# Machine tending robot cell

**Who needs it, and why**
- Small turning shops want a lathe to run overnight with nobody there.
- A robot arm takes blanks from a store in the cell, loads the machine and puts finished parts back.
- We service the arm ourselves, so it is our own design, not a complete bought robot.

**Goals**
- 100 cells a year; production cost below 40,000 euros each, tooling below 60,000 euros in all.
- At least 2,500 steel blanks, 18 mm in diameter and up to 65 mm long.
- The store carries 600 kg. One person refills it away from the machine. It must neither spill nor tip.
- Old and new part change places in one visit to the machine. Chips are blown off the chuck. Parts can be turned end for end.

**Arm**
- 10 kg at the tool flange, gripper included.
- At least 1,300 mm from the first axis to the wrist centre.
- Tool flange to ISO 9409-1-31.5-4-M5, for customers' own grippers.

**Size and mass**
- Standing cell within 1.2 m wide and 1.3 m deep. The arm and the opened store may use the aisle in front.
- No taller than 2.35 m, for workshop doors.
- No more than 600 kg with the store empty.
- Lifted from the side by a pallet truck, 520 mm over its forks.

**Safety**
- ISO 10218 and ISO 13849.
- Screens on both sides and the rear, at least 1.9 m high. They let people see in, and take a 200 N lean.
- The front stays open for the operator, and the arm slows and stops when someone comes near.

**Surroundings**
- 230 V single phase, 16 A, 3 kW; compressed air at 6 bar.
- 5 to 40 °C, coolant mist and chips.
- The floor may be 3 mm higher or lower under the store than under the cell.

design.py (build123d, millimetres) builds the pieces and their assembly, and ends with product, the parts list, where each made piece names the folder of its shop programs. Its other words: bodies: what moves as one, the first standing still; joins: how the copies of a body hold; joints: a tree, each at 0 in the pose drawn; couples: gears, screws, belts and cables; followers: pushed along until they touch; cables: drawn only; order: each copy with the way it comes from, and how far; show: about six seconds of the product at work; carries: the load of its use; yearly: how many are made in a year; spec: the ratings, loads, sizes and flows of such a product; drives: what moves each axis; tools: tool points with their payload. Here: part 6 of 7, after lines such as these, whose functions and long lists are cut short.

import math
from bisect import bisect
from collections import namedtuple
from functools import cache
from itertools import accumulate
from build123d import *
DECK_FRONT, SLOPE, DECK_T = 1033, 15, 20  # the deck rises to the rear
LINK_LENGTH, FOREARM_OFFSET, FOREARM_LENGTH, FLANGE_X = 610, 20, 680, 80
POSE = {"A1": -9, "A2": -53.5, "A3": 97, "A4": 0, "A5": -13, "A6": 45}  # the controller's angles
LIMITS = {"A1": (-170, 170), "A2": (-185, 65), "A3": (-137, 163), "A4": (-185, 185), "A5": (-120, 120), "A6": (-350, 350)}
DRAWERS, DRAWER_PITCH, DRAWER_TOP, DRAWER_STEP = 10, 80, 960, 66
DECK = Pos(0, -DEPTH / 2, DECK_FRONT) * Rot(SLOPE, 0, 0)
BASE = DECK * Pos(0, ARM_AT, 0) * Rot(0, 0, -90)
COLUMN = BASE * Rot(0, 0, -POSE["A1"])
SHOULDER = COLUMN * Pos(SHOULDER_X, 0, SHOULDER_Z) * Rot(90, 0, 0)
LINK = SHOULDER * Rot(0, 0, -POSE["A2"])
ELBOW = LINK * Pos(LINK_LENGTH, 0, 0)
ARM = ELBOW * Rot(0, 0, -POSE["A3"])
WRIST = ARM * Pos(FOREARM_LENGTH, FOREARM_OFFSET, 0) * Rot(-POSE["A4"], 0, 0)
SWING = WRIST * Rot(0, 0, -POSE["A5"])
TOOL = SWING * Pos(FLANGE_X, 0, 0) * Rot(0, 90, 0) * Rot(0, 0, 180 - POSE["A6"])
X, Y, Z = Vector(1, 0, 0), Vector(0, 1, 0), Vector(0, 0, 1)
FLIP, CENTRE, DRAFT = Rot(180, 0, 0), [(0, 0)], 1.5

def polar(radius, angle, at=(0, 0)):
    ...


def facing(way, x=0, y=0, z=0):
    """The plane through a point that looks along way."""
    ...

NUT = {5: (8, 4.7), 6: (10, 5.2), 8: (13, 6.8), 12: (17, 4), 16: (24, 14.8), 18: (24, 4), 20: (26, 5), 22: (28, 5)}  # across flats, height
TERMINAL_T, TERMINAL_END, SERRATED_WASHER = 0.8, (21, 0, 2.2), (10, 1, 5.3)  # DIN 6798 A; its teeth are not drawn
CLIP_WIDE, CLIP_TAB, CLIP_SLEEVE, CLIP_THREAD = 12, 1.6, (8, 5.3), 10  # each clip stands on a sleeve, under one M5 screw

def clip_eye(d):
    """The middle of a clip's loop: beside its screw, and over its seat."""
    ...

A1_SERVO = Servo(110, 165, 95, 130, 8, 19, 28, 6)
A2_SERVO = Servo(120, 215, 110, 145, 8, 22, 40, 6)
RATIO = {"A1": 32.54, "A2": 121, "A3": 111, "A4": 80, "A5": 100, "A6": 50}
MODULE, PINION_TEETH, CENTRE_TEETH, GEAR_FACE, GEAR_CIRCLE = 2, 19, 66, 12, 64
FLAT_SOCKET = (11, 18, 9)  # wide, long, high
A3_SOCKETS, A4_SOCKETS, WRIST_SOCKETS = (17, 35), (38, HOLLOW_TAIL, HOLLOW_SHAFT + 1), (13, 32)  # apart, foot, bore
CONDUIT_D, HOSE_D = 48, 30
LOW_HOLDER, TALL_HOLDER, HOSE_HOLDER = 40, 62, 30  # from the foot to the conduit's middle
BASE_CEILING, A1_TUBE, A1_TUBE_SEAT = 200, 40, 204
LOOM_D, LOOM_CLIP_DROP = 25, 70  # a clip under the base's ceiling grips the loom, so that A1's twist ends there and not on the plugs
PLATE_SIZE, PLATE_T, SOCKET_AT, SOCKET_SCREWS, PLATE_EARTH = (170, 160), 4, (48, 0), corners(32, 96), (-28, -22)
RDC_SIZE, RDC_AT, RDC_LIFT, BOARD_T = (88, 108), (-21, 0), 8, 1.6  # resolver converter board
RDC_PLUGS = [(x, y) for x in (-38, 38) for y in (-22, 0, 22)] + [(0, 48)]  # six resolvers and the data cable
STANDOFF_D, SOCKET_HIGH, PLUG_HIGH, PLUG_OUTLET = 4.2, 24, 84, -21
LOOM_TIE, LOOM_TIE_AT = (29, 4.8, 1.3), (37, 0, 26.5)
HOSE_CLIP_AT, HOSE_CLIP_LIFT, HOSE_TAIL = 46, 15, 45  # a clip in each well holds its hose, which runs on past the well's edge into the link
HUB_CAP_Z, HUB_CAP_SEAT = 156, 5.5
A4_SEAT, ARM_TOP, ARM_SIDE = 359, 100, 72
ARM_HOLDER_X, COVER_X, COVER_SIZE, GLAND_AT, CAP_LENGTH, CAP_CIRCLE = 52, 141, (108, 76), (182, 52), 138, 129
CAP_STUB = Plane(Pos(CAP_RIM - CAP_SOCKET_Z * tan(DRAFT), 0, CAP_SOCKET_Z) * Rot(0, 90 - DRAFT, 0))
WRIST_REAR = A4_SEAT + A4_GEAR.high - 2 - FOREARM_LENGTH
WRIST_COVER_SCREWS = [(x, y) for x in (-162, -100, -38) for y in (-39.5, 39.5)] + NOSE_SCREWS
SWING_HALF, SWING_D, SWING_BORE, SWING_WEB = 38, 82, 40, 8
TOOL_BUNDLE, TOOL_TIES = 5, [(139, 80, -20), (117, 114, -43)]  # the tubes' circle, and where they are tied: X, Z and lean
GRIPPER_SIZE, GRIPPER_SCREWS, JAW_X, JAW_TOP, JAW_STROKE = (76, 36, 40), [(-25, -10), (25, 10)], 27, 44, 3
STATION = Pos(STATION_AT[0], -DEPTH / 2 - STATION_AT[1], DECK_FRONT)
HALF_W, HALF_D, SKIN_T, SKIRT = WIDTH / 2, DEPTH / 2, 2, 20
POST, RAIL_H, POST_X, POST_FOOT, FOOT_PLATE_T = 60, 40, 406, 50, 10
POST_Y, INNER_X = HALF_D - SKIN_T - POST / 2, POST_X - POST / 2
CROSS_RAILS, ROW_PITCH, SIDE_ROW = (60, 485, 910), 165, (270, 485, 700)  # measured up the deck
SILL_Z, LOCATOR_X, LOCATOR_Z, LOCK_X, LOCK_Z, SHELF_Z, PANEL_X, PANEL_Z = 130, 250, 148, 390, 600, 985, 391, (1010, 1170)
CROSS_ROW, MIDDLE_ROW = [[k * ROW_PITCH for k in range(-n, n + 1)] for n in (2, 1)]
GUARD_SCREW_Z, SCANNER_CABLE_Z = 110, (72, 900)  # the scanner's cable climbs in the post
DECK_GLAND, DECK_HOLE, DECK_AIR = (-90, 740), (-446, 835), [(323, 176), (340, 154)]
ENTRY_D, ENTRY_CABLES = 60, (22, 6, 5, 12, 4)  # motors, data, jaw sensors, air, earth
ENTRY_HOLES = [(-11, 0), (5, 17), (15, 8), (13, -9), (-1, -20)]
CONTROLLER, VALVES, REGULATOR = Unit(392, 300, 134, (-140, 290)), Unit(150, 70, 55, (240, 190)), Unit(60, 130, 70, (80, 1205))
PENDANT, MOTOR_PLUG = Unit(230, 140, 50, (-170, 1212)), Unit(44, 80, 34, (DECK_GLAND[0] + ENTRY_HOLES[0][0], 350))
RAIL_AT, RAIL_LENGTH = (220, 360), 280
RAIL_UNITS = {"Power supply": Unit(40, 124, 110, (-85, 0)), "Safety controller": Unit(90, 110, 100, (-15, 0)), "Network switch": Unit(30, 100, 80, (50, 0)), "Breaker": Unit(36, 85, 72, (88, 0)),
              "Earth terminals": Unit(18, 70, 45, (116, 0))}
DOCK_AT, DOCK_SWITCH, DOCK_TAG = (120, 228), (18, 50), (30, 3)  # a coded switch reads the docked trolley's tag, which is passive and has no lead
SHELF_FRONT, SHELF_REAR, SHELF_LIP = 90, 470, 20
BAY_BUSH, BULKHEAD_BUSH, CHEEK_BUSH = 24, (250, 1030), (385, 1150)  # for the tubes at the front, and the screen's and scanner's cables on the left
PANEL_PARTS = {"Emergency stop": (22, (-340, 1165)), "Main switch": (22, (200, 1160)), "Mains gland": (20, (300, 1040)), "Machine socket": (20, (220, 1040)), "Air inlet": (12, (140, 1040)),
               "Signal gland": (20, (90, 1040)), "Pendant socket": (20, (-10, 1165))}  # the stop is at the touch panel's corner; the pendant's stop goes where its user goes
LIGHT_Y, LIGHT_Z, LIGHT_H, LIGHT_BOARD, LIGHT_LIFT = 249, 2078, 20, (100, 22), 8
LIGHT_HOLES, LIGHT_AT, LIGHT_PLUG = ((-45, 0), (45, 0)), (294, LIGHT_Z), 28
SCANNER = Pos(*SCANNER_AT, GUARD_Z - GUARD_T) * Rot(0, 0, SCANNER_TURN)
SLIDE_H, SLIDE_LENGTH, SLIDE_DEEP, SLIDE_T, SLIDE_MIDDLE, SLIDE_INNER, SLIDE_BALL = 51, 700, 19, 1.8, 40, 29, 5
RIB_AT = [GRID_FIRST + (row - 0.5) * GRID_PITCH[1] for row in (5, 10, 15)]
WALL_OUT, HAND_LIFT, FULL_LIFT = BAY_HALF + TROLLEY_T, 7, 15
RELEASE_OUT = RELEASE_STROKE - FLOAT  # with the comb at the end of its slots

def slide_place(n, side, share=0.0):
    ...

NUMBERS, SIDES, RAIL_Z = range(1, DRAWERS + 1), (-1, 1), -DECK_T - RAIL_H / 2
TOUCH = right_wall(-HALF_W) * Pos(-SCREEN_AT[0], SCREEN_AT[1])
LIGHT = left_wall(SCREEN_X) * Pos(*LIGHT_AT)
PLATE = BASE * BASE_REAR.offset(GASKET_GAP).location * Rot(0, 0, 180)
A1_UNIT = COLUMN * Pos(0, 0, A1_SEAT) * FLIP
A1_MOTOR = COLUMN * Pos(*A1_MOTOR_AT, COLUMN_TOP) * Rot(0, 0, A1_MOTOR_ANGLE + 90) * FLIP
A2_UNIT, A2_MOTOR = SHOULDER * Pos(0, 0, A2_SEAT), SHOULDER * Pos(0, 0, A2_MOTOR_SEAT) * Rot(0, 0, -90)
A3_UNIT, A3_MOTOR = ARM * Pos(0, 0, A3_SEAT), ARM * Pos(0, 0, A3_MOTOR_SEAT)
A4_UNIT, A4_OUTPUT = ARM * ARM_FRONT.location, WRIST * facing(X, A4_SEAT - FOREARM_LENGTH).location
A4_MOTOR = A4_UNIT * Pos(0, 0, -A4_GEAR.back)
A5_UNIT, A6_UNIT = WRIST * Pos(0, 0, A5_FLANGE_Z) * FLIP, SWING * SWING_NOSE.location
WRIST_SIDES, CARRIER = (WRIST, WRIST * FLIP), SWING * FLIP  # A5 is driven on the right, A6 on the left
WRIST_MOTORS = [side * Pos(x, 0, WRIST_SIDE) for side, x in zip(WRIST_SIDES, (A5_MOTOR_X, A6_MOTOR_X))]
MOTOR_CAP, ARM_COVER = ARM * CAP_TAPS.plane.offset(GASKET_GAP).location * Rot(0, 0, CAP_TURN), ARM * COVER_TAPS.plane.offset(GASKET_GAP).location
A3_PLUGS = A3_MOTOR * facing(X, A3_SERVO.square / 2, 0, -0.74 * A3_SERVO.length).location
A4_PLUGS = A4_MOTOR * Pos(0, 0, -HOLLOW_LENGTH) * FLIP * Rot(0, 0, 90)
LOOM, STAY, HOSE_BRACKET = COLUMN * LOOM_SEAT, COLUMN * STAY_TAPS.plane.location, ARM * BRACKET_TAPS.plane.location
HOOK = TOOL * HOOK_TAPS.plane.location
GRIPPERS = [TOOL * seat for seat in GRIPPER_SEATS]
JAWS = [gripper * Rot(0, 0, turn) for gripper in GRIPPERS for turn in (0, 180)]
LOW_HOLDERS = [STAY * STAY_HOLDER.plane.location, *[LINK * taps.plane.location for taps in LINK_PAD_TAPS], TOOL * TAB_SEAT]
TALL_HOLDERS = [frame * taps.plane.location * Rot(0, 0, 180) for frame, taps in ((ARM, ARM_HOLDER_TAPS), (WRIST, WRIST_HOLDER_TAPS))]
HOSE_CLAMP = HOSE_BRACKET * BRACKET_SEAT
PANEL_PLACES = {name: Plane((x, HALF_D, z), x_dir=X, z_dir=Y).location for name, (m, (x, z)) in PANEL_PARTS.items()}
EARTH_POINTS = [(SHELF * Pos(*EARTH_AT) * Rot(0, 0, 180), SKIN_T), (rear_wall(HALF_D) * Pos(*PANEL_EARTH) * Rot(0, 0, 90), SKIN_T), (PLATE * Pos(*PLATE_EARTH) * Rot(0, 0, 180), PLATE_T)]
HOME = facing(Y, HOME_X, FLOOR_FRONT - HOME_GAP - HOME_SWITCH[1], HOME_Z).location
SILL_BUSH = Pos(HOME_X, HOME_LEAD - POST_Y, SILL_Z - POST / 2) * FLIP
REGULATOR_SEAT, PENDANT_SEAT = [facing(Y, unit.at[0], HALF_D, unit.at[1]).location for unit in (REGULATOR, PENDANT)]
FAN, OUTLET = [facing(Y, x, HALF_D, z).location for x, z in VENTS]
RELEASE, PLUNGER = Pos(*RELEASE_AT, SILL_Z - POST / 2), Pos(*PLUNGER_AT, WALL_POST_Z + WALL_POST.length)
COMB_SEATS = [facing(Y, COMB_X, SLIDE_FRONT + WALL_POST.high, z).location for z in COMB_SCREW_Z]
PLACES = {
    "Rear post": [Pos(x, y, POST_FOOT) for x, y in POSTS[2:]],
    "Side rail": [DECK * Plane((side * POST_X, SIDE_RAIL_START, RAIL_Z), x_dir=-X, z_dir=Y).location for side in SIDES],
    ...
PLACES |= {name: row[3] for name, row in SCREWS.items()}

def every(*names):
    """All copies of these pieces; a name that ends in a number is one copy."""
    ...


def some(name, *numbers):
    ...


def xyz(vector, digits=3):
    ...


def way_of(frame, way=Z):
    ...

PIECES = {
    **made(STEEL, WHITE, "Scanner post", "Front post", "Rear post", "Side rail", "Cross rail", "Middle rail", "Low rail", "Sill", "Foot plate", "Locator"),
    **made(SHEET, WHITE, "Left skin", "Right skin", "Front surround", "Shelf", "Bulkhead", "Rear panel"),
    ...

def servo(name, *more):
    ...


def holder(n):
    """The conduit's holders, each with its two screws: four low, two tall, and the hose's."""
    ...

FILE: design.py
def ribs(n):
    return some("Tray rib", *range(len(RIB_AT) * (n - 1) + 1, len(RIB_AT) * n + 1))


BODIES = {
    "cell": ["Deck-1"],  # with the docked trolley, whose castors roll and swivel once its knobs are undone
    "column": every("Column", "A1 reducer case", "A1 O-ring", "A1 case screw", "A1 shaft seal", "Oil plug", "Motor O-ring", "A1 motor screw", "Cable hood", "Hood screw", "Conduit stay", "Stay screw",
                    "Loom guide", "Loom guide screw", "Loom tie", "A2 reducer case", "A2 O-ring", "A2 case screw", "A2 motor screw", "Brake cover screw", "A2 rear buffer")
    + servo("A1 motor") + servo("A2 motor") + holder(1),
    "A1 input": every("A1 reducer input", "Centre gear", "Centre gear screw"),
    "A1 rotor": every("A1 motor rotor", "A1 pinion", "Pinion screw"),
    "link arm": every("Link arm", "A2 reducer output", "A2 output screw", "A2 dowel", "A2 buffer", "A2 buffer screw", "Hub cap", "Hub cap screw", "A3 reducer output", "A3 output screw", "A3 dowel",
                      "Hose clip sleeve", "Hose clip", "Hose clip screw") + holder(2) + holder(3),
    "A2 rotor": every("A2 motor rotor", "A2 reducer input"),
    "forearm": every("Arm housing", "A3 reducer case", "A3 O-ring", "A3 case screw", "A3 motor screw", "Motor cap", "Motor cap screw", "User socket", "Socket nut", "Arm cover", "Arm cover screw", "Forearm gland", "A3 buffer", "A3 buffer screw",
                     "Cap gasket", "Cover gasket", "Blanking screw", "Hose bracket", "Hose bracket screw", "Holder nut-3", "Holder nut-4", "A4 reducer case", "A4 case screw", "A4 motor screw")
    + servo("A3 motor") + servo("A4 motor") + holder(5) + holder(7),
    "A3 rotor": every("A3 motor rotor", "A3 reducer input"),
    "A4 rotor": every("A4 motor rotor", "A4 reducer input"),
    "wrist": every("Wrist housing", "A4 reducer output", "A4 output screw", "A4 cable tube", "Root cap", "Motor plate", "Motor plate screw", "Wrist motor screw", "A5 belt", "A6 belt",
                   "Wrist gasket", "Wrist cover", "Wrist cover screw", "A5 reducer case", "A5 case screw", "Fork bearing outer ring", "A5 buffer", "Gauge cartridge", "Type plate", "Type plate rivet")
    + servo("Wrist motor") + holder(6),
    "A5 input": every("A5 reducer input", "A5 pulley", "Pulley screw-3"),
    "A5 rotor": ["Wrist motor rotor-1", "Motor pulley-1", "Pulley screw-1"],
    "swing": every("Swing housing", "Swing corner screw", "A5 reducer output", "A5 output screw", "Pinion carrier", "Carrier screw", "Fork bearing inner ring", "Pinion bearing outer ring", "A6 reducer case", "A6 case screw"),
    "A6 input": every("A6 reducer input", "Mitre gear-2", "Mitre gear screw-2"),
    "A6 shaft": every("Pinion shaft", "Pinion key", "Pinion bearing inner ring", "A6 pulley", "Pulley screw-4", "Mitre gear-1", "Mitre gear screw-1"),
    "A6 rotor": ["Wrist motor rotor-2", "Motor pulley-2", "Pulley screw-2"],
    "tool": every("A6 reducer output", "Flange dowel", "Flange screw", "Conduit tab", "Extension", "Adapter dowel", "Angle adapter", "Adapter screw", "Gripper body", "Gripper dowel", "Gripper diamond pin", "Gripper screw",
                  "Drawer hook", "Hook screw", "Nozzle", "Air fitting", "Cable tie", "Holder nut-1", "Holder nut-2") + holder(4),
    **{f"jaw {n}": [f"{name}-{n}" for name in ("Gripper jaw", "Finger", "Finger dowel", "Finger screw")] for n in (1, 2, 3, 4)},
    "turner": every("Turner shaft", "Station post", "Station fork", "Fork screw"),
    "release": ["Release rod-1"],
    "fan": ["Fan rotor-1"],
    "comb": ["Lock comb-1"],
    "gas spring": ["Gas spring pin-1"],
    **{f"{side} rail {n}": [f"Slide middle rail-{2 * n - k}"] for n in NUMBERS for k, side in ((1, "left"), (0, "right"))},
    **{f"drawer {n}": [f"Drawer tray-{n}", f"Drawer rail-{n}", f"Drawer catch-{n}", f"Lock rail-{n}", f"Grid plate-{n}", *ribs(n), *some("Rail plug", 2 * n - 1, 2 * n), *some("Slide inner rail", 2 * n - 1, 2 * n), *some("Tray screw", *range(4 * n - 3, 4 * n + 1))] for n in NUMBERS},
}


def joined(how, *rows):
    """Each row: a copy, and the pieces that are joined to it."""
    return [[other, first, how] for first, *others in rows for other in every(*others)]


POST_COPIES = every("Scanner post", "Front post", "Rear post")
NUT_COUNTS = [len(row) for row in (CROSS_ROW, CROSS_ROW, SIDE_ROW, SIDE_ROW, MIDDLE_ROW)]
NUT_ROWS = list(zip(every("Cross rail", "Side rail", "Middle rail"), accumulate([1, *NUT_COUNTS]), NUT_COUNTS))
JOINS = [
    *joined("weld", *[(post, f"Foot plate-{k + 1}", f"Side rail-{k % 2 + 1}", f"Low rail-{k % 2 + 1}") for k, post in enumerate(POST_COPIES)],
            *[(f"Side rail-{n}", "Cross rail", "Middle rail", "Shelf") for n in (1, 2)],
            ("Sill-1", *POST_COPIES[:2], "Locator"), ("Front post-1", "Trolley keeper"), ("Shelf-1", "Rear post", "Bulkhead"), ("Front surround-1", *POST_COPIES[:2], "Sill", "Left skin", "Right skin"),
            ("Left skin-1", "Rear post-1", "Low rail-1"), ("Right skin-1", "Rear post-2", "Low rail-2"),
            *[(f"{side} frame-1", f"Front stile-{n}", f"Rear stile-{n}", f"Screen cap-{n}") for n, side in ((1, "Left"), (2, "Right"))],
            *[(f"{end} stile-{n}", f"Stile foot-{2 * n - k}", f"Screen cap-{n}") for n in (1, 2) for k, end in ((1, "Front"), (0, "Rear"))],
            *[(wall, "Trolley floor", "Trolley hood", "Trolley handle") for wall in every("Left wall", "Right wall")],
            ("Trolley floor-1", "Bolster", "Catch bar", "Outrigger"), ("Trolley hood-1", "Catch bar"), ("Left wall-1", "Wall post-1"), ("Right wall-1", "Wall post-2", "Post cap"), ("Wall post-2", "Post cap"),
            *[(f"Drawer tray-{n}", f"Drawer rail-{n}", f"Drawer catch-{n}", f"Lock rail-{n}", *ribs(n)) for n in NUMBERS]),
    # The panes are bonded with 1 mm of acrylic foam tape, which takes up their growth with heat; it is drawn without thickness
    *joined("glue", ("Left frame-1", "Left pane", "Diffuser"), ("Right frame-1", "Right pane"),
            ("Touch panel-1", "Touch panel glass"), ("Wrist housing-1", "Fork bearing outer ring"), ("A4 reducer output-1", "A4 cable tube"), ("Angle adapter-1", "Nozzle"), ("Trolley hood-1", "Trolley tag")),
    # Rivet nuts are set by upsetting
    *joined("crimp", *[(rail, *some("Deck rivet nut", *range(first, first + count))) for rail, first, count in NUT_ROWS], ("Scanner post-1", *some("Post rivet nut", 1, 2)),
            ("Sill-1", "Sill rivet nut"), ("Wall post-2", "Comb rivet nut"),
            *[(f"Rear post-{n}", f"Post rivet nut-{n + 2}", *some("Panel rivet nut", 2 * n - 1, 2 * n)) for n in (1, 2)], *[(f"Low rail-{n}", *some("Guide rivet nut", 2 * n - 1, 2 * n)) for n in (1, 2)]),
    *joined("press", ("Deck-1", "Deck grommet", "Screen grommet", "Base dowel", "Base diamond pin"), ("Scanner post-1", "Post grommet"), ("Sill-1", "Sill grommet"), ("Left frame-1", "Light standoff"),
            ("Right frame-1", *some("Hatch nut", 1, 2)), *[(f"Hatch tab-{n}", *some("Hatch nut", 2 * n + 1, 2 * n + 2)) for n in (1, 2)], ("Shelf-1", "Shelf nut", "Earth stud-1", "Bay bush-2"),
            ("Bulkhead-1", "Bay bush-1"), ("Rear panel-1", "Earth stud-2", "Panel nut", "Vent nut"),
            ("Connector plate-1", "Resolver board standoff", "Earth stud-3"), ("A1 stop dowel-1", "Base", "A1 buffer"), ("Column-1", "A1 shaft seal"), ("Link arm-1", "A2 dowel", "A3 dowel"), ("Wrist housing-1", "Root cap", "A5 buffer", "Type plate rivet"),
            ("Base-1", "A1 cable tube"), ("Angle adapter-1", "Gripper dowel", "Gripper diamond pin"), ("Wall post-1", "Post plug"),
            ("Pinion carrier-1", "Fork bearing inner ring", "Pinion bearing outer ring"), ("Pinion shaft-1", "Pinion bearing inner ring", "Pinion key"),
            ("Extension-1", "Flange dowel", "Adapter dowel"), *[(f"Finger-{n}", f"Finger dowel-{n}") for n in (1, 2, 3, 4)],
            *[(f"Drawer rail-{n}", *some("Rail plug", 2 * n - 1, 2 * n)) for n in NUMBERS]),
    *joined("snap", ("Top-hat rail-1", *RAIL_UNITS)),
    *joined("tie", ("Loom guide-1", "Loom tie")),
    *joined("rests", *[(f"Drawer tray-{n}", f"Grid plate-{n}") for n in NUMBERS]),
]


def hinge(name, on, moves, frame, way):
    span = {"range": [limit - POSE[name] for limit in LIMITS[name]]} if name in LIMITS else {}
    return {"name": name, "type": "hinge", "on": on, "moves": moves, "at": xyz(frame.position), "axis": xyz(way_of(frame, way), 6)} | span


def slide(name, on, frame, way, low, high):
    return {"name": name, "type": "slide", "on": on, "moves": name, "at": xyz(frame.position), "axis": xyz(way_of(frame, way), 6), "range": [low, high]}


def stage(n):
    """The range of each of the two stages of a drawer's slides."""
    return -n * DRAWER_STEP / 2, (SLIDE_LENGTH - n * DRAWER_STEP) / 2


SHUT = {f"{name} {n}": stage(n)[0] for n in NUMBERS for name in ("left rail", "right rail", "drawer")}
# A1, A2, A3 and A5 have buffers just past both ends of their ranges; A4 and A6 turn too far for stops, and end by the controller's safe limits.
JOINTS = [
    hinge("A1", "cell", "column", A1_UNIT, Z),
    hinge("A2", "column", "link arm", A2_UNIT, -Z),
    hinge("A3", "link arm", "forearm", A3_UNIT, -Z),
    hinge("A4", "forearm", "wrist", A4_UNIT, -Z),
    hinge("A5", "wrist", "swing", WRIST, -Z),
    hinge("A6", "swing", "tool", TOOL, -Z),
    *[hinge(name, on, name, frame, way) for name, on, frame, way in (
        ("A1 input", "column", A1_UNIT, Z), ("A1 rotor", "column", A1_MOTOR, Z), ("A2 rotor", "column", A2_MOTOR, -Z), ("A3 rotor", "forearm", A3_MOTOR, -Z),
        ("A4 rotor", "forearm", A4_MOTOR, -Z), ("A5 input", "wrist", A5_UNIT, Z), ("A5 rotor", "wrist", WRIST_MOTORS[0], -Z),
        ("A6 input", "swing", A6_UNIT, -Z), ("A6 shaft", "swing", CARRIER * Pos(0, 0, SWING_HALF), Z), ("A6 rotor", "wrist", WRIST_MOTORS[1], Z))],
    # One piston moves both jaws of a gripper
    *[slide(f"jaw {n}", "tool", jaw * Pos(JAW_X, 0, GRIPPER_SIZE[2]), X, -JAW_STROKE, JAW_STROKE) for n, jaw in enumerate(JAWS, 1)],
    hinge("turner", "cell", "turner", STATION, Z) | {"range": [0, 180]},
    hinge("fan", "cell", "fan", FAN, Z),
    # Both slides of a drawer run together, each middle rail at half its speed; a magnet holds the drawer shut, and the slides' detents right out
    *[slide(f"left rail {n}", "cell", slide_place(n, -1), X, *stage(n)) for n in NUMBERS],
    *[slide(f"drawer {n}", f"left rail {n}", slide_place(n, -1, 0.5), X, *stage(n)) for n in NUMBERS],
    *[slide(f"right rail {n}", "cell", slide_place(n, 1), X, *stage(n)) | {"after": {f"drawer {n}": stage(n)[1]}} for n in NUMBERS],
    slide("release", "cell", RELEASE, Z, -RELEASE_OUT, 0) | {"after": SHUT},
    slide("comb", "cell", COMB_SEATS[1] * Rot(90, 0, 0), Z, -FULL_LIFT, 0) | {"after": SHUT},
    slide("gas spring", "cell", PLUNGER, Z, HAND_LIFT - FULL_LIFT, 0),
]
FOLLOWERS = [{"joint": "comb", "between": ["Lock comb-1", "Release rod-1"], "toward": -1}, {"joint": "gas spring", "between": ["Gas spring pin-1", "Lock comb-1"], "toward": -1}]


def geared(follows, axis, sense):
    return {"follows": follows, "drive": axis, "ratio": sense * RATIO[axis], "between": every(f"{axis} reducer input", f"{axis} reducer output"), "unit": True}


COUPLES = [
    geared("A1 input", "A1", -1),
    {"follows": "A1 rotor", "drive": "A1 input", "ratio": -CENTRE_TEETH / PINION_TEETH, "between": ["A1 pinion-1", "Centre gear-1"]},
    geared("A2 rotor", "A2", 1),
    geared("A3 rotor", "A3", -1),
    geared("A4 rotor", "A4", -1),
    geared("A5 input", "A5", -1),
    {"follows": "A5 rotor", "drive": "A5 input", "between": ["Motor pulley-1", "A5 pulley-1"], "belt": "A5 belt-1"},
    geared("A6 input", "A6", -1),
    {"follows": "A6 shaft", "drive": "A6 input", "ratio": 1, "between": ["Mitre gear-1", "Mitre gear-2"]},
    {"follows": "A6 rotor", "drive": "A6 shaft", "between": ["Motor pulley-2", "A6 pulley-1"], "belt": "A6 belt-1"},
]
DRIVES = [
    *[{"joint": axis, "by": [f"{name} stator-{n}", f"{name} rotor-{n}"], "rated": rated, "peak": peak, "speed": speed, "brake": True} | ({"with": "A5"} if axis == "A6" else {})
      for axis, name, n, rated, peak, speed in (("A1", "A1 motor", 1, 430, 900, 220), ("A2", "A2 motor", 1, 615, 1100, 210), ("A3", "A3 motor", 1, 210, 500, 270),
                                                ("A4", "A4 motor", 1, 35, 74, 380), ("A5", "Wrist motor", 1, 42, 70, 310), ("A6", "Wrist motor", 2, 20, 35, 490))],
    *[{"joint": f"jaw {n}", "by": [f"Gripper body-{(n + 1) // 2}", f"Gripper jaw-{n}"], "rated": 125, "peak": 125, "speed": 100} for n in (1, 2, 3, 4)],
    {"joint": "turner", "by": ["Turner case-1", "Turner shaft-1"], "rated": 1, "peak": 1, "speed": 180},
    {"joint": "release", "by": ["Release cylinder-1", "Release rod-1"], "rated": 165, "peak": 165, "speed": 100},
]


# ---------------------------------------------------------------- order of assembly
def put(names, frame=None, way=Z, travel=150):
    """One step: the copies come in along that way of the frame."""
    names = [copy for name in ([names] if isinstance(names, str) else names) for copy in ([name] if name[0] == "@" else every(name))]
    return [{"put": names} | ({"from": xyz(way_of(frame, way), 6), "travel": travel} if frame is not None else {})]


def fit(name, *numbers, travel=150):
    """Steps for screws, nuts and fittings, each along its own axis."""
    ways = {}
    for n in numbers or range(1, len(PLACES[name]) + 1):
        ways.setdefault(tuple(xyz(way_of(PLACES[name][n - 1]))), []).append(n)
    return [step for same in ways.values() for step in put(some(name, *same), PLACES[name][same[0] - 1], Z, travel)]


def tuck(name, out, clear, centre):
    """Steps for screws that come in from the side, away from the centre frame's axis, and then go down."""
    steps = []
    for n, place in enumerate(PLACES[name], 1):
        up, side = way_of(place), place.position - centre.position
        steps.append({"put": [f"{name}-{n}"], "path": [xyz(up * out), xyz((side - up * side.dot(up)).normalized() * clear)]})
    return steps


def aside(name, steps, frame, way=Z, travel=300):
    return [{"group": name, "steps": steps}, *put("@" + name, frame, way, travel)]


def gear_unit(axis, unit):
    parts = put([f"{axis} reducer {part}" for part in ("case", "output", "input")])
    return parts + put(f"{axis} O-ring", unit, -Z) if f"{axis} O-ring" in PIECES else parts


def hold(n, *nuts):
    parts, seat = holder(n), [*LOW_HOLDERS, *TALL_HOLDERS, HOSE_CLAMP][n - 1]
    return put(parts[:-2], seat) + put(parts[-2:], seat) + (fit("Holder nut", *nuts, travel=15) if nuts else [])


def clip_on(name, n, travel):
    return [step for part in (" sleeve", "", " screw") for step in fit(name + part, n, travel=travel)]


def earth(n):
    return fit("Ring terminal", n, travel=20) + fit("Earth nut", n, travel=20)


def bond(n):
    return fit("Serrated washer", n, travel=20) + fit("Ring terminal", len(EARTH_POINTS) + n, travel=20) + fit("Bonding screw", n, travel=20)


def wrist_drive(n):
    side, four = WRIST_SIDES[n - 1], range(4 * n - 3, 4 * n + 1)
    unit = put([f"Wrist motor {part}-{n}" for part in ("stator", "brake", "resolver", "sockets", "rotor")]) + put(f"Motor plate-{n}", side) + fit("Wrist motor screw", *four) + put(f"Motor pulley-{n}", side)
    return aside(f"wrist motor {n}", unit + fit("Pulley screw", n), side) + fit("Motor plate screw", *four) + put(f"A{4 + n} pulley", side) + fit("Pulley screw", n + 2)


def wrist_side(n):
    """Belt and cover go on once both motors are plugged."""
    side, count = WRIST_SIDES[n - 1], len(WRIST_COVER_SCREWS)
    return [{"put": [f"A{4 + n} belt-1"], "in_place": "wound"}] + put(f"Wrist gasket-{n}", side) + put(f"Wrist cover-{n}", side) + fit("Wrist cover screw", *range(count * (n - 1) + 1, count * n + 1))


def finger(n):
    """Its dowel is pressed in on the bench, and slides into the jaw."""
    return aside(f"finger {n}", put(f"Finger-{n}") + put(f"Finger dowel-{n}", JAWS[n - 1], -Z, 30), JAWS[n - 1], Z, 150)


def gripper(n):
    pair = (2 * n - 1, 2 * n)
    return (put([f"Gripper dowel-{n}", f"Gripper diamond pin-{n}"], GRIPPERS[n - 1]) + put([f"Gripper body-{n}", *some("Gripper jaw", *pair)], GRIPPERS[n - 1]) + fit("Gripper screw", *pair) + fit("Air fitting", *pair)
            + finger(pair[0]) + finger(pair[1]) + fit("Finger screw", *pair))


def screen(n, side, more):
    out = X * (2 * n - 3)
    frame = (put(f"{side} frame") + put([f"Front stile-{n}", f"Rear stile-{n}"], FLOOR, -out) + put(some("Stile foot", 2 * n - 1, 2 * n), DECK, -Z)
             + put(f"Screen cap-{n}", FLOOR) + put(f"{side} pane", FLOOR, out))
    return aside(f"{side.lower()} screen", frame + more, DECK) + fit("Stile screw", 2 * n - 1, 2 * n, travel=60)


def drawer(n):
    """The inner rails come out of their slides and go on the tray."""
    steps = put(f"Drawer tray-{n}") + put(ribs(n), FLOOR) + put(f"Drawer rail-{n}", FLOOR, -Y) + put([f"Drawer catch-{n}", f"Lock rail-{n}"], FLOOR, X)
    steps += put(f"Slide inner rail-{2 * n - 1}", FLOOR, -X) + put(f"Slide inner rail-{2 * n}", FLOOR, X)
    return aside(f"drawer {n}", steps + fit("Rail plug", 2 * n - 1, 2 * n) + fit("Tray screw", *range(4 * n - 3, 4 * n + 1)) + put(f"Grid plate-{n}", FLOOR), FLOOR, -Y, 1400)


FLOOR = Location()
FRAME_STEPS = (put("Foot plate") + put(POST_COPIES, FLOOR, Z, 1300) + put("Low rail-1", FLOOR, -X) + put("Low rail-2", FLOOR, X) + put("Sill", FLOOR, -Y) + put("Locator", FLOOR, Y, 950) + put("Trolley keeper", FLOOR, -X)
               + put("Side rail", DECK) + aside("shelf", put("Shelf") + put("Bulkhead", FLOOR, -Y) + fit("Shelf nut") + put("Earth stud-1", FLOOR, -Z), FLOOR, Y, 450) + put(["Cross rail", "Middle rail"], DECK)
               + put("Front surround", FLOOR, -Y) + put("Left skin", FLOOR, -X) + put("Right skin", FLOOR, X) + [step for name in ("Deck", "Post", "Guide", "Panel", "Sill") for step in fit(f"{name} rivet nut", travel=30)]
               + put(["Release cylinder", "Release rod"], FLOOR, -Z) + fit("Release screw") + fit("Tube fitting", 7) + fit("Bay bush", travel=30)
               + put("Sill grommet", SILL_BUSH, Z, 30) + put("Home switch", HOME) + put("Home switch nut", HOME)
               + put("Foot nut", FLOOR, -Z) + put(["Levelling foot", "Foot base"], FLOOR, -Z) + put("Trolley guide-1", FLOOR, X) + put("Trolley guide-2", FLOOR, -X) + fit("Guide sleeve") + fit("Guide washer") + fit("Guide screw"))
OVER_LIP = [[0, 0, SHELF_LIP + 2], [0, 450, 0]]
ELECTRIC_STEPS = ([{"put": every(*names), "path": OVER_LIP} for names in (("Valve block",), ("Robot controller", "Top-hat rail"))] + fit("Shelf screw", travel=350) + put("Motor plug", FLOOR, Z, 40)
                  + aside("dock switch", put("Dock switch") + put("Dock switch nut-1", FLOOR), FLOOR, Z, 30) + fit("Dock switch nut", 2)
                  + [{"put": every(*RAIL_UNITS), "path": OVER_LIP}] + earth(1)
                  + aside("rear panel", put("Rear panel") + put([*PANEL_PARTS, "Earth stud-2"], FLOOR, Y) + put(["Switch nut", "Gland nut", "Inlet nut", "Panel nut", "Vent nut"], FLOOR, -Y) + earth(2)
                          + put(["Fan frame", "Fan rotor"], FAN) + put(["Filter guard", "Filter mat"], FAN) + fit("Fan screw") + fit("Outlet screw")
                          + put(["Filter regulator", "Pendant holder", "Pendant", "Pendant stop"], FLOOR, Y) + fit("Panel unit screw"), FLOOR, Y) + fit("Rear panel screw"))
COLUMN_STEPS = (put("Column") + put("A1 shaft seal", BASE, -Z)
                + aside("A1 gear", gear_unit("A1", A1_UNIT) + put("Centre gear", BASE) + fit("Centre gear screw"), BASE, -Z) + fit("A1 case screw"))
BASE_STEPS = (put("Base") + put(["A1 cable tube", "A1 stop dowel"], BASE) + put(["A1 buffer", "Base O-ring"], BASE) + fit("Earth screw") + fit("Base bolt") + aside("column", COLUMN_STEPS, BASE) + fit("A1 output screw", travel=260)
              + clip_on("Loom clip", 1, 260)
              + put("Plate gasket", PLATE) + aside("connector plate", put("Connector plate") + put("Resolver board standoff", PLATE) + put("Earth stud-3", PLATE, -Z) + earth(3)
                                                   + put("Resolver board", PLATE, -Z) + fit("Resolver board screw"), PLATE)
              + fit("Connector plate screw") + bond(1) + bond(2) + put("Harness socket", PLATE) + fit("Plug screw") + put("Harness plug", PLATE))
SHOULDER_STEPS = (put("Loom guide", BASE, Z, 350) + fit("Loom guide screw", travel=250) + [{"put": ["Loom tie-1"], "in_place": "tied"}]
                  + put(["Cable hood", "Oil plug", "Conduit stay", "A2 rear buffer"], BASE, Z, 250) + fit("Hood screw", travel=250) + fit("Stay screw")
                  + aside("A1 motor", put(servo("A1 motor", "rotor")) + fit("Brake cover screw", 1, 2, 3, 4) + put(["Motor O-ring", "A1 pinion"], A1_MOTOR) + fit("Pinion screw"), BASE) + fit("A1 motor screw", travel=250)
                  + aside("A2 gear", gear_unit("A2", A2_UNIT), SHOULDER) + fit("A2 case screw")
                  + aside("A2 motor", put(servo("A2 motor", "rotor")) + fit("Brake cover screw", 5, 6, 7, 8), SHOULDER, -Z, 150) + fit("A2 motor screw", travel=300)
                  + aside("link arm", put("Link arm") + put(["A2 dowel", "A3 dowel", "A2 buffer"], LINK, -Z) + fit("A2 buffer screw"), LINK, Z, 130) + fit("A2 output screw")
                  + clip_on("Hose clip", 1, 150) + put("Hub cap", LINK) + fit("Hub cap screw") + hold(1) + hold(2) + hold(3))
# The outer bearing is pressed on the bare shaft, and with it into the carrier; the inner one follows under a sleeve that bears on both rings, with the shaft's end and the carrier on the anvil.
PINION_STEPS = (put("Pinion carrier") + aside("pinion shaft", put("Pinion shaft") + put(["Pinion bearing inner ring-2", "Pinion bearing outer ring-2"], CARRIER), CARRIER, Z, 150)
                + put(["Pinion bearing inner ring-1", "Pinion bearing outer ring-1"], CARRIER, -Z) + fit("Pinion key") + put("Mitre gear-1", CARRIER, -Z) + fit("Mitre gear screw", 1) + put(["Fork bearing inner ring", "Fork bearing outer ring"], CARRIER, -Z))
FOREARM_STEPS = (put("Arm housing") + aside("A3 gear", gear_unit("A3", A3_UNIT), ARM) + fit("A3 case screw") + put(servo("A3 motor", "rotor"), ARM, -Z) + fit("A3 motor screw", travel=220)
                 + aside("A4 gear", gear_unit("A4", A4_UNIT) + put(servo("A4 motor", "rotor"), A4_UNIT, -Z) + fit("A4 motor screw") + put("A4 cable tube", A4_UNIT), A4_UNIT) + fit("A4 case screw")
                 + put("Wrist housing", WRIST, X) + fit("A4 output screw", travel=380) + put(["Root cap", "A5 buffer"], WRIST, X) + put("Swing housing", SWING, X)
                 + aside("A5 gear", gear_unit("A5", A5_UNIT), WRIST) + fit("A5 case screw") + fit("A5 output screw") + aside("A6 pinion", PINION_STEPS, CARRIER) + fit("Carrier screw")
                 + aside("A6 gear", gear_unit("A6", A6_UNIT) + put("Mitre gear-2", A6_UNIT, -Z) + fit("Mitre gear screw", 2), A6_UNIT) + fit("A6 case screw") + fit("Swing corner screw") + wrist_drive(1) + wrist_drive(2)
                 + wrist_side(1) + wrist_side(2) + put(["Gauge cartridge", "Type plate"], WRIST, -Y) + fit("Type plate rivet")
                 + put("Cap gasket", MOTOR_CAP) + aside("motor cap", put("Motor cap") + put("User socket", MOTOR_CAP * CAP_STUB.location) + put("Socket nut", MOTOR_CAP * CAP_STUB.location, -Z, 30), MOTOR_CAP)
                 + fit("Motor cap screw") + put("Cover gasket", ARM_COVER) + put("Arm cover", ARM_COVER) + fit("Arm cover screw") + fit("Blanking screw")
                 + put(["Forearm gland", "A3 buffer"], ARM) + fit("A3 buffer screw") + aside("hose bracket", put("Hose bracket") + hold(7, 3, 4), ARM) + fit("Hose bracket screw") + hold(5) + hold(6))
TOOL_STEPS = (put("Conduit tab", TOOL) + aside("extension", put("Extension") + put("Flange dowel", TOOL, -Z) + put("Adapter dowel", TOOL), TOOL) + tuck("Flange screw", 25, 150, TOOL) + hold(4, 1, 2)
              + put("Angle adapter", TOOL) + fit("Adapter screw") + fit("Air fitting", 5, travel=30) + [step for n in (1, 2) for step in put(f"Nozzle-{n}", PLACES["Nozzle"][n - 1], X)]
              + put("Drawer hook", HOOK) + fit("Hook screw") + gripper(1) + gripper(2) + [{"put": every("Cable tie"), "in_place": "tied"}])
STATION_STEPS = (put("Station bracket") + put(["Turner case", "Turner shaft"], FLOOR, -Z) + fit("Turner screw") + fit("Tube fitting", 5, 6) + put("Station post", FLOOR) + put("Station fork", FLOOR) + fit("Fork screw"))

SCREEN_STEPS = (screen(1, "Left", put("Light standoff", LIGHT, -Z) + put("Light board", LIGHT) + fit("Light screw") + put("Diffuser", FLOOR, -X) + put("Panel box", TOUCH)
                       + put(["Touch panel", "Touch panel glass"], TOUCH) + fit("Touch panel screw"))
                + screen(2, "Right", put("Hatch tab", FLOOR, -X) + fit("Hatch nut") + put("Hatch", FLOOR, X) + fit("Hatch washer") + fit("Hatch screw")))
# The side screens are screwed to the deck while its underside is open.
DECK_STEPS = aside("deck", put("Deck") + fit("Tube fitting", 1, 2, 3, 4) + bond(3) + put(["Deck grommet", "Screen grommet", "Base dowel", "Base diamond pin"], DECK) + SCREEN_STEPS, DECK) + fit("Deck screw")
REAR_SCREEN_STEPS = put("Rear frame", FLOOR, Y) + put("Rear pane", FLOOR, Y) + fit("Pane washer") + fit("Corner screw") + fit("Band screw") + fit("Corner nut") + fit("Band nut")
TROLLEY_STEPS = (put("Trolley floor") + put("Bolster", FLOOR) + put("Outrigger", FLOOR, -Z) + put("Left wall", FLOOR, -X) + put("Right wall", FLOOR, X) + put("Trolley hood", FLOOR, Y, 1100) + put("Catch bar", FLOOR, Z, 900)
                 + put("Wall post", FLOOR, -Y) + put("Post cap", FLOOR) + put("Post plug", FLOOR, Z, 30) + fit("Comb rivet nut", travel=30) + put("Lock comb", FLOOR, X) + fit("Comb sleeve") + fit("Comb washer") + fit("Comb screw")
                 + put(["Gas spring", "Gas spring pin"], FLOOR)
                 + put(["Trolley handle", "Trolley tag"], FLOOR) + fit("Drawer magnet", travel=800) + fit("Magnet nut")
                 + put(["Fixed castor fork", "Fixed castor wheel", "Swivel castor fork", "Swivel castor wheel"], FLOOR, -Z)
                 + [{"put": some("Castor bolt", *range(start, start + 8)), "path": [[0, 0, 70], [0, y, 0]]} for start, y in ((1, -300), (9, 300))]                 + [{"put": some("Castor nut", *four), "path": [[0, 0, -18], [0, y, 0]]} for four, y in (((1, 2, 5, 6), -300), ((3, 4, 7, 8), 300))]  # over the wide wheels
                 + fit("Castor nut", *range(9, 17), travel=20)
                 + [step for k, side in enumerate(SIDES) for step in put([f"Slide {rail} rail-{2 * n - 1 + k}" for n in NUMBERS for rail in ("outer", "middle")], FLOOR, -Y, 800)]
                 + fit("Slide screw") + [step for n in NUMBERS[::-1] for step in drawer(n)])
ORDER = (FRAME_STEPS + ELECTRIC_STEPS + DECK_STEPS + aside("base", BASE_STEPS, DECK) + fit("Base washer") + fit("Base nut") + SHOULDER_STEPS + aside("forearm", FOREARM_STEPS, ARM, -Z) + fit("A3 output screw")
         + clip_on("Hose clip", 2, 150) + TOOL_STEPS + aside("turning unit", STATION_STEPS, FLOOR, -Y) + fit("Station screw") + REAR_SCREEN_STEPS
         + put("Scanner guard", FLOOR, -Y) + fit("Guard screw") + fit("Post grommet", travel=30) + put(["Scanner", "Scanner window", "Scanner display"], FLOOR, -Y) + fit("Scanner screw")
         + aside("trolley", TROLLEY_STEPS, FLOOR, Y, 1700) + fit("Lock knob"))


# ---------------------------------------------------------------- cables and tubes
def via(body, frame, *points):
    return [(body, (frame * Pos(point)).position) for point in points]


def headings(route):
    """The direction at each point of a route; the shorter of two legs counts more."""
    legs = [b[1] - a[1] for a, b in zip(route, route[1:])]
    return [(a / a.dot(a) + b / b.dot(b)).normalized() for a, b in zip([legs[0], *legs], [*legs, legs[-1]])]


def lane(route, radius, angle):
    """The same way, beside its middle."""
    side, out = Vector(1, 2, 3), []
    u, v = polar(radius, angle)
    for (body, point), way in zip(route, headings(route)):
        side = (side - way * side.dot(way)).normalized()
        out.append((body, point + side * u + way.cross(side) * v))
    return out


def cable(d, finish, route):
    return {"d": d, "finish": finish, "through": [[body, xyz(point, 1), xyz(way)] for (body, point), way in zip(route, headings(route))]}


def through(body, place, high, way=1):
    return via(body, place, (-way * 11, 0, high), (way * 11, 0, high))


def clipped(body, place, d, *along):
    """Points on the axis of a clip's loop."""
    return via(body, place, *[(x, *clip_eye(d)) for x in along])


def fixed(*points):
    return via("cell", FLOOR, *points)


def nipple(body, place, top):
    """The end of a tube in its push-in fitting."""
    return via(body, place, (0, 0, top + 2), (0, 0, top))


def over(start, end, rise, way=Z):
    """A jumper that leaves one terminal and lands on another in an arch."""
    a, b = Vector(start), Vector(end)
    return fixed(a, a + way, (a + b) / 2 + way * (rise + abs((a - b).dot(way)) / 2), b + way, b)


def on_unit(name, u=0, v=0):
    """A terminal on top of a unit on the top-hat rail."""
    unit = RAIL_UNITS[name]
    return RAIL_AT[0] + unit.at[0] + u, RAIL_AT[1] + v, SHELF_Z + SKIN_T + 5 + unit.high


def on_shelf(unit, u=0, v=0):
    return unit.at[0] + u, unit.at[1] + v, SHELF_Z + SKIN_T + unit.high


def landing(point):
    return fixed(Vector(point) + Z * 2, point)


def behind(name, y, u=0):
    x, z = PANEL_PARTS[name][1]
    return x + u, HALF_D - y, z


# The conduit ends in swivels on the stay and on the tool, and slides in the four holders between: its arch over the elbow pays out what the wrist asks.
CONDUIT = (via("column", LOW_HOLDERS[0], (-26, 0, LOW_HOLDER), (10, 0, LOW_HOLDER)) + via("column", COLUMN, (35, -268, 362))
           + through("link arm", LOW_HOLDERS[1], LOW_HOLDER) + through("link arm", LOW_HOLDERS[2], LOW_HOLDER) + via("link arm", LINK, (600, 28, 212))
           + via("forearm", ARM, (-86, 152, 132), (-46, 192, 30)) + through("forearm", TALL_HOLDERS[0], TALL_HOLDER, -1) + via("forearm", ARM, (230, 190, 10), (350, 172, 8))
           + through("wrist", TALL_HOLDERS[1], TALL_HOLDER, -1) + via("wrist", WRIST, (-92, 130, 36), (2, 126, 94)) + through("tool", LOW_HOLDERS[3], LOW_HOLDER))
SLEEVE = via("column", COLUMN, (-161, -62, 329), (-167, -82, 313), (-172, -112, 298), (-160, -160, 301)) + CONDUIT[:1]
SHOULDER_HOSE = (via("column", COLUMN, (-132, -68, 328), (-138, -88, 312), (-139, -112, 300), (-112, -160, 302), (-15, -200, 320), (90, -252, 385))
                 + via("link arm", LINK, (0, 0, 178), (0, 0, HUB_CAP_Z + 4)) + clipped("link arm", PLACES["Hose clip"][0], HOSE_D, 0, CLIP_WIDE / 2, HOSE_TAIL))
ELBOW_HOSE = (clipped("link arm", PLACES["Hose clip"][1], HOSE_D, -HOSE_TAIL, -CLIP_WIDE / 2, 0) + via("link arm", ELBOW, (8, 0, 144))
              + via("forearm", ARM, (38, 36, 192), (105, 46, 208), (165, 51, 178), (*GLAND_AT, 128), (*GLAND_AT, ARM_SIDE + 25)))
UP_A1 = (clipped("cell", PLACES["Loom clip"][0], LOOM_D, -CLIP_WIDE, 0) + via("cell", BASE, (-20, -10, 134), (0, 0, 180), (0, 0, BASE_CEILING))
         + via("column", COLUMN, (0, 0, 290), (0, 0, 304)))
IN_HOOD = via("column", LOOM, (1, 0, 5), (10, 0, 22), (LOOM_TIE_AT[0], 0, 28.5)) + via("column", COLUMN, (-55, -50, 333), (-108, -50, 330))
TO_FOREARM = (SHOULDER_HOSE + via("link arm", LINK, (200, 0, 130), (420, 0, 130)) + ELBOW_HOSE
              + via("forearm", ARM, (*GLAND_AT, 50)))
TO_WRIST = via("forearm", ARM, (192, 36, 14), (220, FOREARM_OFFSET, 0), (236, FOREARM_OFFSET, 0), (246, FOREARM_OFFSET, 0)) + via("wrist", WRIST, (WRIST_REAR + 6, 0, 0), (WRIST_REAR + 20, 0, 0))


def from_plug(k):
    return via("cell", PLATE * Pos(*SOCKET_AT), (k % 2 * 10 - 5, k // 2 * 9 - 27, PLATE_T), (k % 2 * 10 - 5, k // 2 * 9 - 27, -12))


def from_board(k):
    at = PLATE * Pos(*RDC_AT, PLATE_T - RDC_LIFT - BOARD_T) * FLIP
    return via("cell", at, (*RDC_PLUGS[k], 6), (*RDC_PLUGS[k], 20))


def into_socket(body, place, sockets, side, way):
    _, long, high = FLAT_SOCKET
    return via(body, place, *[(side * sockets[0] / 2, way * (long / 2 + out), high / 2) for out in (3, 0)])


def motor_cable(axis, power):
    """Power with brake, or the resolver's lead, from the base to a motor."""
    k, side = 2 * axis - 1 - power, 1 if power else -1
    v = 15 * side
    trunk = UP_A1 + {1: IN_HOOD[:-1], 2: []}.get(axis, IN_HOOD + TO_FOREARM + (TO_WRIST if axis > 4 else []))
    if axis < 3:
        place, unit = ((A1_MOTOR, A1_SERVO), (A2_MOTOR, A2_SERVO))[axis - 1]
        x, z = unit.square / 2 + 23, 15 - 0.74 * unit.length
        lead = (via("column", place, (x, v, -44)) if axis == 1 else via("column", LOOM, (-6, -v / 4, 12), (-27, -v / 4, 21)) + via("column", COLUMN, (66, 92 + v / 2, 330))) + via("column", place, (x, v, z + 6), (x, v, z))
    elif axis == 3:
        lead = via("forearm", ARM, (158, 38, 0), (100, v, -32), (64, v / 2, -44), (48, v / 2, -68)) + into_socket("forearm", A3_PLUGS, A3_SOCKETS, side, 1)
    elif axis == 4:
        lead = via("forearm", ARM, (196, 52, 20), (230, 54, -side * 17)) + into_socket("forearm", A4_PLUGS, A4_SOCKETS, side, -1)
    else:
        place = PLACES["Wrist motor sockets"][axis - 5]
        past = [(-92, 22, -40), (-46, 30, -34)] if axis == 6 else [(-56, 24, -38)]
        lead = via("wrist", place, *[(x + side * 6, side * y, z) for x, y, z in [*past, (-16, 31, -18), (-3, 24, -2)]]) + into_socket("wrist", place, WRIST_SOCKETS, side, side)
    d = (9, 9, 6, 5, 5, 5)[axis - 1] if power else 4
    return cable(d, "black rubber", (from_plug(axis - 1) if power else from_board(axis - 1)) + lane(trunk, 4.4, 90 * k + 45 * (axis < 3)) + lead)


def tool_line(k, d, finish, end):
    start = from_plug(6 + k) + lane(UP_A1, 8.8, 51 * k) + lane(IN_HOOD + SLEEVE[:-1] + CONDUIT + [("tool", tie.position) for tie in PLACES["Cable tie"]], TOOL_BUNDLE, 51 * k)
    return cable(d, finish, start + end)


def to_gripper(place, top):
    port = (TOOL.inverse() * place).position
    return via("tool", TOOL, (80, 0.75 * port.Y, port.Z - 4)) + nipple("tool", place, top)


def through_deck(k):
    return via("cell", DECK * Pos(*DECK_GLAND) * Pos(*ENTRY_HOLES[k]), (0, 0, -DECK_T - 6), (0, 0, -DECK_T), (0, 0, 2), (0, 0, 6))


def from_shelf(k, finish, start):
    """From a unit on the shelf up through the deck to the arm's plug."""
    (x, y), (u, v) = ENTRY_HOLES[k], [0.68 * value for value in ENTRY_HOLES[k]]
    return cable(ENTRY_CABLES[k], finish, start + through_deck(k) + via("cell", DECK * Pos(*DECK_GLAND), (x + 5, y - 26, 62 + v), (x + 20, y - 92, 86 + v))
                 + via("cell", PLATE * Pos(*SOCKET_AT, PLATE_T), (-u, PLUG_OUTLET + v, PLUG_HIGH + 4), (-u, PLUG_OUTLET + v, PLUG_HIGH)))


def on_stud(k):
    """The end of an earth lead in its ring terminal."""
    return via("cell", PLACES["Ring terminal"][k] * Pos(TERMINAL_END), (3, 0, 0), (0, 0, 0))


def earth_lead(u, v, route):
    return cable(4, EARTH, landing(on_unit("Earth terminals", u, v))[::-1] + route)


def to_turner(k):
    x, s = DECK_AIR[k]
    return (nipple("cell", PLACES["Tube fitting"][k], 16)[::-1] + via("cell", DECK, (x + 14, s - 24, 42), (378 + 6 * k, 90, 26), (398 + 6 * k, 4, 22 - 7 * k))
            + fixed((436 + 6 * k, -492, 1048 - 4 * k), (474 + 16 * k, -472, 1030)) + nipple("cell", PLACES["Tube fitting"][4 + k], 16))


def through_bush(n, k, way):
    """One of the cables or tubes that enter the electrics' bay."""
    return via("cell", PLACES["Bay bush"][n - 1], *[(*polar(5, 90 * k), z) for z in (-8, 4)[::way]])


def from_valves(k):
    x, y, z = VALVES.at[0] - 6 + 16 * k, VALVES.at[1] - VALVES.deep / 2, BULKHEAD_BUSH[1]
    return fixed((x, y, z), (x, y - 3, z)) + through_bush(1, 2 - k, 1)


def from_screen(k):
    """Down the left screen's rear stile and through the deck to the shelf."""
    u, v = ((1.6, -3), (2.8, 1.8), (-2.5, 0))[k]
    return (fixed((-448 + 3 * k, 335, 1420), (DECK_HOLE[0] + u, 318 + v, 1300)) + via("cell", DECK * Pos(*DECK_HOLE), (u, v, 8), (u, v, 2), (u, v, -DECK_T), (u, v, -DECK_T - 5))
            + fixed((-434, 360 + 4 * k, 1172)) + through_bush(2, k, 1) + fixed((-200, 402 + 5 * k, 1150), (40, 400 + 5 * k, 1150)))


# Rails. 230 V 16 A: mains gland, main switch, breaker, then the robot controller and the power supply.
# Earth: from the mains cable to the earth terminals, and from there a lead of 4 mm2 each to the controller, the power supply, studs on the shelf and the rear panel, and screws in the deck and the arm's base.
# A lead from the base bonds the connector plate across its gasket. Each motor cable has an earth core, which bonds its motor and the casting that this is screwed to.
# The controller's six drives and 24 V brake outputs feed motors A1 to A6 (peak 24, 32, 13, 5, 4, 4 A) through the motor plug, the motor cable, the harness plug and one cable each:
# A1 and A2 on 40 A contacts and cores of 2.5 mm2, the others on 16 A contacts and cores of 1 mm2, the brakes on 0.5 mm2.
# Each resolver has a lead to the resolver board, which takes 24 V 0.4 A at most from the data cable, answers over it on two channels, and keeps the motors' turns when the power goes.
# The controller compares both channels, and stops the arm before it leaves its ranges or comes near a screen: the screens keep people out, and do not hold the arm in.
# 24 V 10 A from the power supply: safety controller, network switch, touch panel, fan (0.3 A). The safety controller feeds and reads the scanner, the emergency stop, the dock and home switches, the pressure switch,
# the machine socket and the jaw sensors, switches the valve block and the light board, and cuts the drives over two channels of safe torque off. The pendant and its stop go to the robot controller.
# Air, 6 bar: filter regulator, inlet, valve block, then two tubes to each gripper and to the turning unit, one to the nozzles, and one that frees the drawers.
# That valve is on only while the dock switch reads the trolley's tag and the home switch finds the trolley against the sill; only then does the cell count as docked.
BLUE, GREY, DARK, EARTH = "#1e64dc plastic", "grey rubber", "black rubber", "#c8d232 rubber"
CABLES = [
    *[cable(d, "black plastic", route) for d, route in ((CONDUIT_D, CONDUIT), (22, SLEEVE), (HOSE_D, SHOULDER_HOSE), (HOSE_D, ELBOW_HOSE))],
    *[motor_cable(axis, power) for axis in range(1, 7) for power in (True, False)],
    *[tool_line(k, 4, BLUE, to_gripper(place, 14)) for k, place in enumerate(PLACES["Air fitting"][:4])],
    tool_line(4, 4, BLUE, via("tool", TOOL, (78, 22, 112), (30, 28, 72), (-10, 16, 68)) + nipple("tool", PLACES["Air fitting"][4], 14)),
    *[tool_line(5 + k, 3, "orange rubber", to_gripper(GRIPPERS[k] * facing(way, way.X * 35, 17, 14).location, 0)) for k, way in enumerate((X, -X))],
    cable(4, GREY, from_plug(14) + UP_A1 + IN_HOOD + TO_FOREARM + via("forearm", ARM, (158, 38, 0), (100, 0, -32), (64, 0, -44), (49, 0, -68), (48, 0, -150), (36, 30, -170), (2, 46, -166))
          + via("forearm", MOTOR_CAP * CAP_STUB.location, (0, 0, -22), (0, 0, -12))),
    cable(4, DARK, from_board(6) + via("cell", PLATE, (12, -20, -58)) + from_plug(13)[::-1]),
    from_shelf(0, DARK, fixed(*[(MOTOR_PLUG.at[0], MOTOR_PLUG.at[1] - MOTOR_PLUG.deep / 2 - out, on_shelf(CONTROLLER)[2] + MOTOR_PLUG.high / 2) for out in (0, 3)])),
    from_shelf(1, "green rubber", landing(on_shelf(CONTROLLER, 72, -16))[::-1]),
    from_shelf(2, GREY, landing(on_unit("Safety controller", -30, -20))[::-1] + fixed((140, 310, 1140), (-30, 268, 1150))),
    from_shelf(3, DARK, landing(on_shelf(VALVES, -50))[::-1] + fixed((160, 202, 1112), (60, 226, 1142), (-40, 238, 1150))),
    earth_lead(6, -12, fixed((325, 310, 1120), (150, 235, 1160), (0, 205, 1165), (-70, 212, 1166)) + through_deck(4) + via("cell", DECK, (-84, 690, 30), (-20, 550, 26))
               + via("cell", BASE, (-236, 42, 42), (-214, 62, 120), (-200, 54, 180)) + on_stud(3)),
    cable(4, EARTH, on_stud(4)[::-1] + via("cell", BASE, (-194, 102, 182), (-200, 104, 130), (-197, 78, 88)) + on_stud(2)),
    earth_lead(6, 0, fixed((336, 358, 1095), (322, 352, 1165), (306, 336, 1212)) + on_stud(5)),
    earth_lead(0, -12, fixed((325, 335, 1110), (200, 290, 1150), (70, 250, 1152)) + landing(on_shelf(CONTROLLER, 180, -48))),
    earth_lead(-6, -12, fixed((315, 340, 1105), (230, 322, 1135), (155, 330, 1128)) + landing(on_unit("Power supply", 10, -25))),
    earth_lead(0, 12, fixed((330, 392, 1060), (306, 420, 1030), (298, 440, 1000)) + on_stud(0)),
    earth_lead(6, 12, fixed((345, 400, 1110), (350, 452, 1135)) + on_stud(1)),
    earth_lead(-6, 12, fixed((322, 396, 1075), (308, 440, 1052), behind("Mains gland", 14, 2), behind("Mains gland", 10, 2))),
    cable(5, GREY, over((*DOCK_AT, SHELF_Z - NUT[18][1] + DOCK_SWITCH[1]), on_unit("Safety controller", -10, -22), 40)),
    cable(9, DARK, fixed((480, 640, 5), (462, 585, 50), (452, 565, 160), (446, 562, 920), (392, 562, 1022), (318, 542, 1040), behind("Mains gland", -26), behind("Mains gland", 8), behind("Mains gland", 12), (285, 432, 1075), (230, 395, 1130), behind("Main switch", 45, 4), behind("Main switch", 42, 4))),
    cable(7, DARK, fixed(behind("Main switch", 42, -4), behind("Main switch", 45, -4), (235, 385, 1150), (296, 376, 1110)) + landing(on_unit("Breaker", 0, 15))),
    cable(7, DARK, over(on_unit("Breaker", 8, -15), on_shelf(CONTROLLER, 180, 20), 50)),
    cable(5, DARK, over(on_unit("Breaker", -8, -15), on_unit("Power supply", 0, -25), 40)),
    cable(4, GREY, over(on_unit("Power supply", 8), on_unit("Safety controller", -25), 25)),
    cable(4, GREY, over(on_unit("Power supply", 8, 12), on_unit("Network switch", 0, 15), 35)),
    cable(5, GREY, over(on_unit("Safety controller", -15, 12), on_shelf(CONTROLLER, 180, 60), 35)),
    cable(5, "green rubber", over(on_unit("Network switch", 0, -15), on_shelf(CONTROLLER, 180, -20), 55)),
    cable(5, "green rubber", over(on_unit("Network switch"), on_unit("Safety controller", 15), 28)),
    cable(5, GREY, over(on_unit("Safety controller", 0, -22), on_shelf(VALVES, 0, 20), 40)),
    cable(5, GREY, fixed(behind("Emergency stop", 42), behind("Emergency stop", 45), (-312, 416, 1170), (100, 414, 1170), (215, 392, 1140)) + landing(on_unit("Safety controller", 35, 20))),
    cable(7, DARK, via("cell", PENDANT_SEAT, (50, PENDANT.deep / 2, 35), (50, PENDANT.deep / 2 + 3, 35), (62, 170, 45), (120, 198, 65), (156, 130, 80), (160, 56, 52)) + nipple("cell", PANEL_PLACES["Pendant socket"], 18)),  # the rest of its length is left out
    cable(6, GREY, fixed(behind("Pendant socket", 12, 6), behind("Pendant socket", 15, 6), (-4, 436, 1156)) + landing(on_shelf(CONTROLLER, 136, 136))),
    cable(6, GREY, via("cell", REGULATOR_SEAT, (0, REGULATOR.deep / 2, 45), (0, REGULATOR.deep / 2 + 3, 45), (8, 140, 50))
          + fixed(behind("Signal gland", -27), behind("Signal gland", -24), behind("Signal gland", 10), behind("Signal gland", 13), (94, 442, 1075), (150, 404, 1128)) + landing(on_unit("Safety controller", -20, 24))),
    cable(6, GREY, fixed(behind("Machine socket", 12, 6), behind("Machine socket", 15, 6), (226, 436, 1085), (222, 408, 1122)) + landing(on_unit("Safety controller", 15, 22))),
    cable(6, DARK, via("cell", TOUCH, (-80, -40, 1.5), (-80, -40, -6)) + fixed((-432, 260, 1505)) + from_screen(-1) + fixed((220, 380, 1135)) + landing(on_unit("Network switch", 8, 22))),
    cable(4, DARK, via("cell", TOUCH, (-80, -46, 1.5), (-80, -46, -6)) + fixed((-436, 258, 1497)) + from_screen(1) + landing(on_unit("Power supply", 0, 25))),

    cable(3, DARK, via("cell", LIGHT, (LIGHT_PLUG, -LIGHT_BOARD[1] / 2, LIGHT_LIFT + 4), (LIGHT_PLUG, -20, LIGHT_LIFT + 4)) + fixed((-436, 334, 2040), (-448, 340, 1900)) + from_screen(0) + fixed((150, 388, 1140))
          + landing(on_unit("Safety controller", -35, 22))),
    cable(5, DARK, via("cell", SCANNER, (20, 46, -97), (20, 49, -97)) + fixed((-POST_X, -HALF_D - 2, SCANNER_CABLE_Z[0]), (-POST_X, 1 - HALF_D, SCANNER_CABLE_Z[0]), (-POST_X, -462, 92), (-POST_X, -461, 104), (-POST_X, -442, 866), (-POST_X, -441, 876), (-POST_X, POST / 2 - POST_Y - 4, SCANNER_CABLE_Z[1]), (-POST_X, POST / 2 - POST_Y, SCANNER_CABLE_Z[1]),
                                                                          (-POST_X, -300, 930), (-420, 300, 1120), (-412, 366, 1142))
          + through_bush(2, 2, 1) + fixed((-200, 400, 1140), (-40, 398, 1140), (150, 372, 1140)) + landing(on_unit("Safety controller", -5, 0))),
    cable(8, BLUE, via("cell", REGULATOR_SEAT, (REGULATOR.wide / 2, 0, 45), (REGULATOR.wide / 2 + 3, 0, 45), (60, 36, 48), (60, 130, 54)) + nipple("cell", PANEL_PLACES["Air inlet"], 22)),
    cable(8, BLUE, fixed(behind("Air inlet", 12, 5), behind("Air inlet", 15, 5), (150, 438, 1078), (160, 420, 1150), (225, 335, 1175), (278, 230, 1120)) + landing(on_shelf(VALVES, 45, 15))),
    *[cable(6, BLUE, from_valves(k) + fixed((270 + 20 * k, -60, 1025), (320 + 17 * k, -262 - 20 * k, 1005)) + nipple("cell", PLACES["Tube fitting"][2 + k], 16)) for k in (0, 1)],
    cable(6, BLUE, from_valves(2) + fixed((310, 20, 1022), (410, -60, 990), (448, -250, 760), (450, -372, 260), (450, -378, 140), (428, -386, 66), (378, -396, 46)) + nipple("cell", PLACES["Tube fitting"][6], 16)),
    *[cable(6, BLUE, to_turner(k)) for k in (0, 1)],
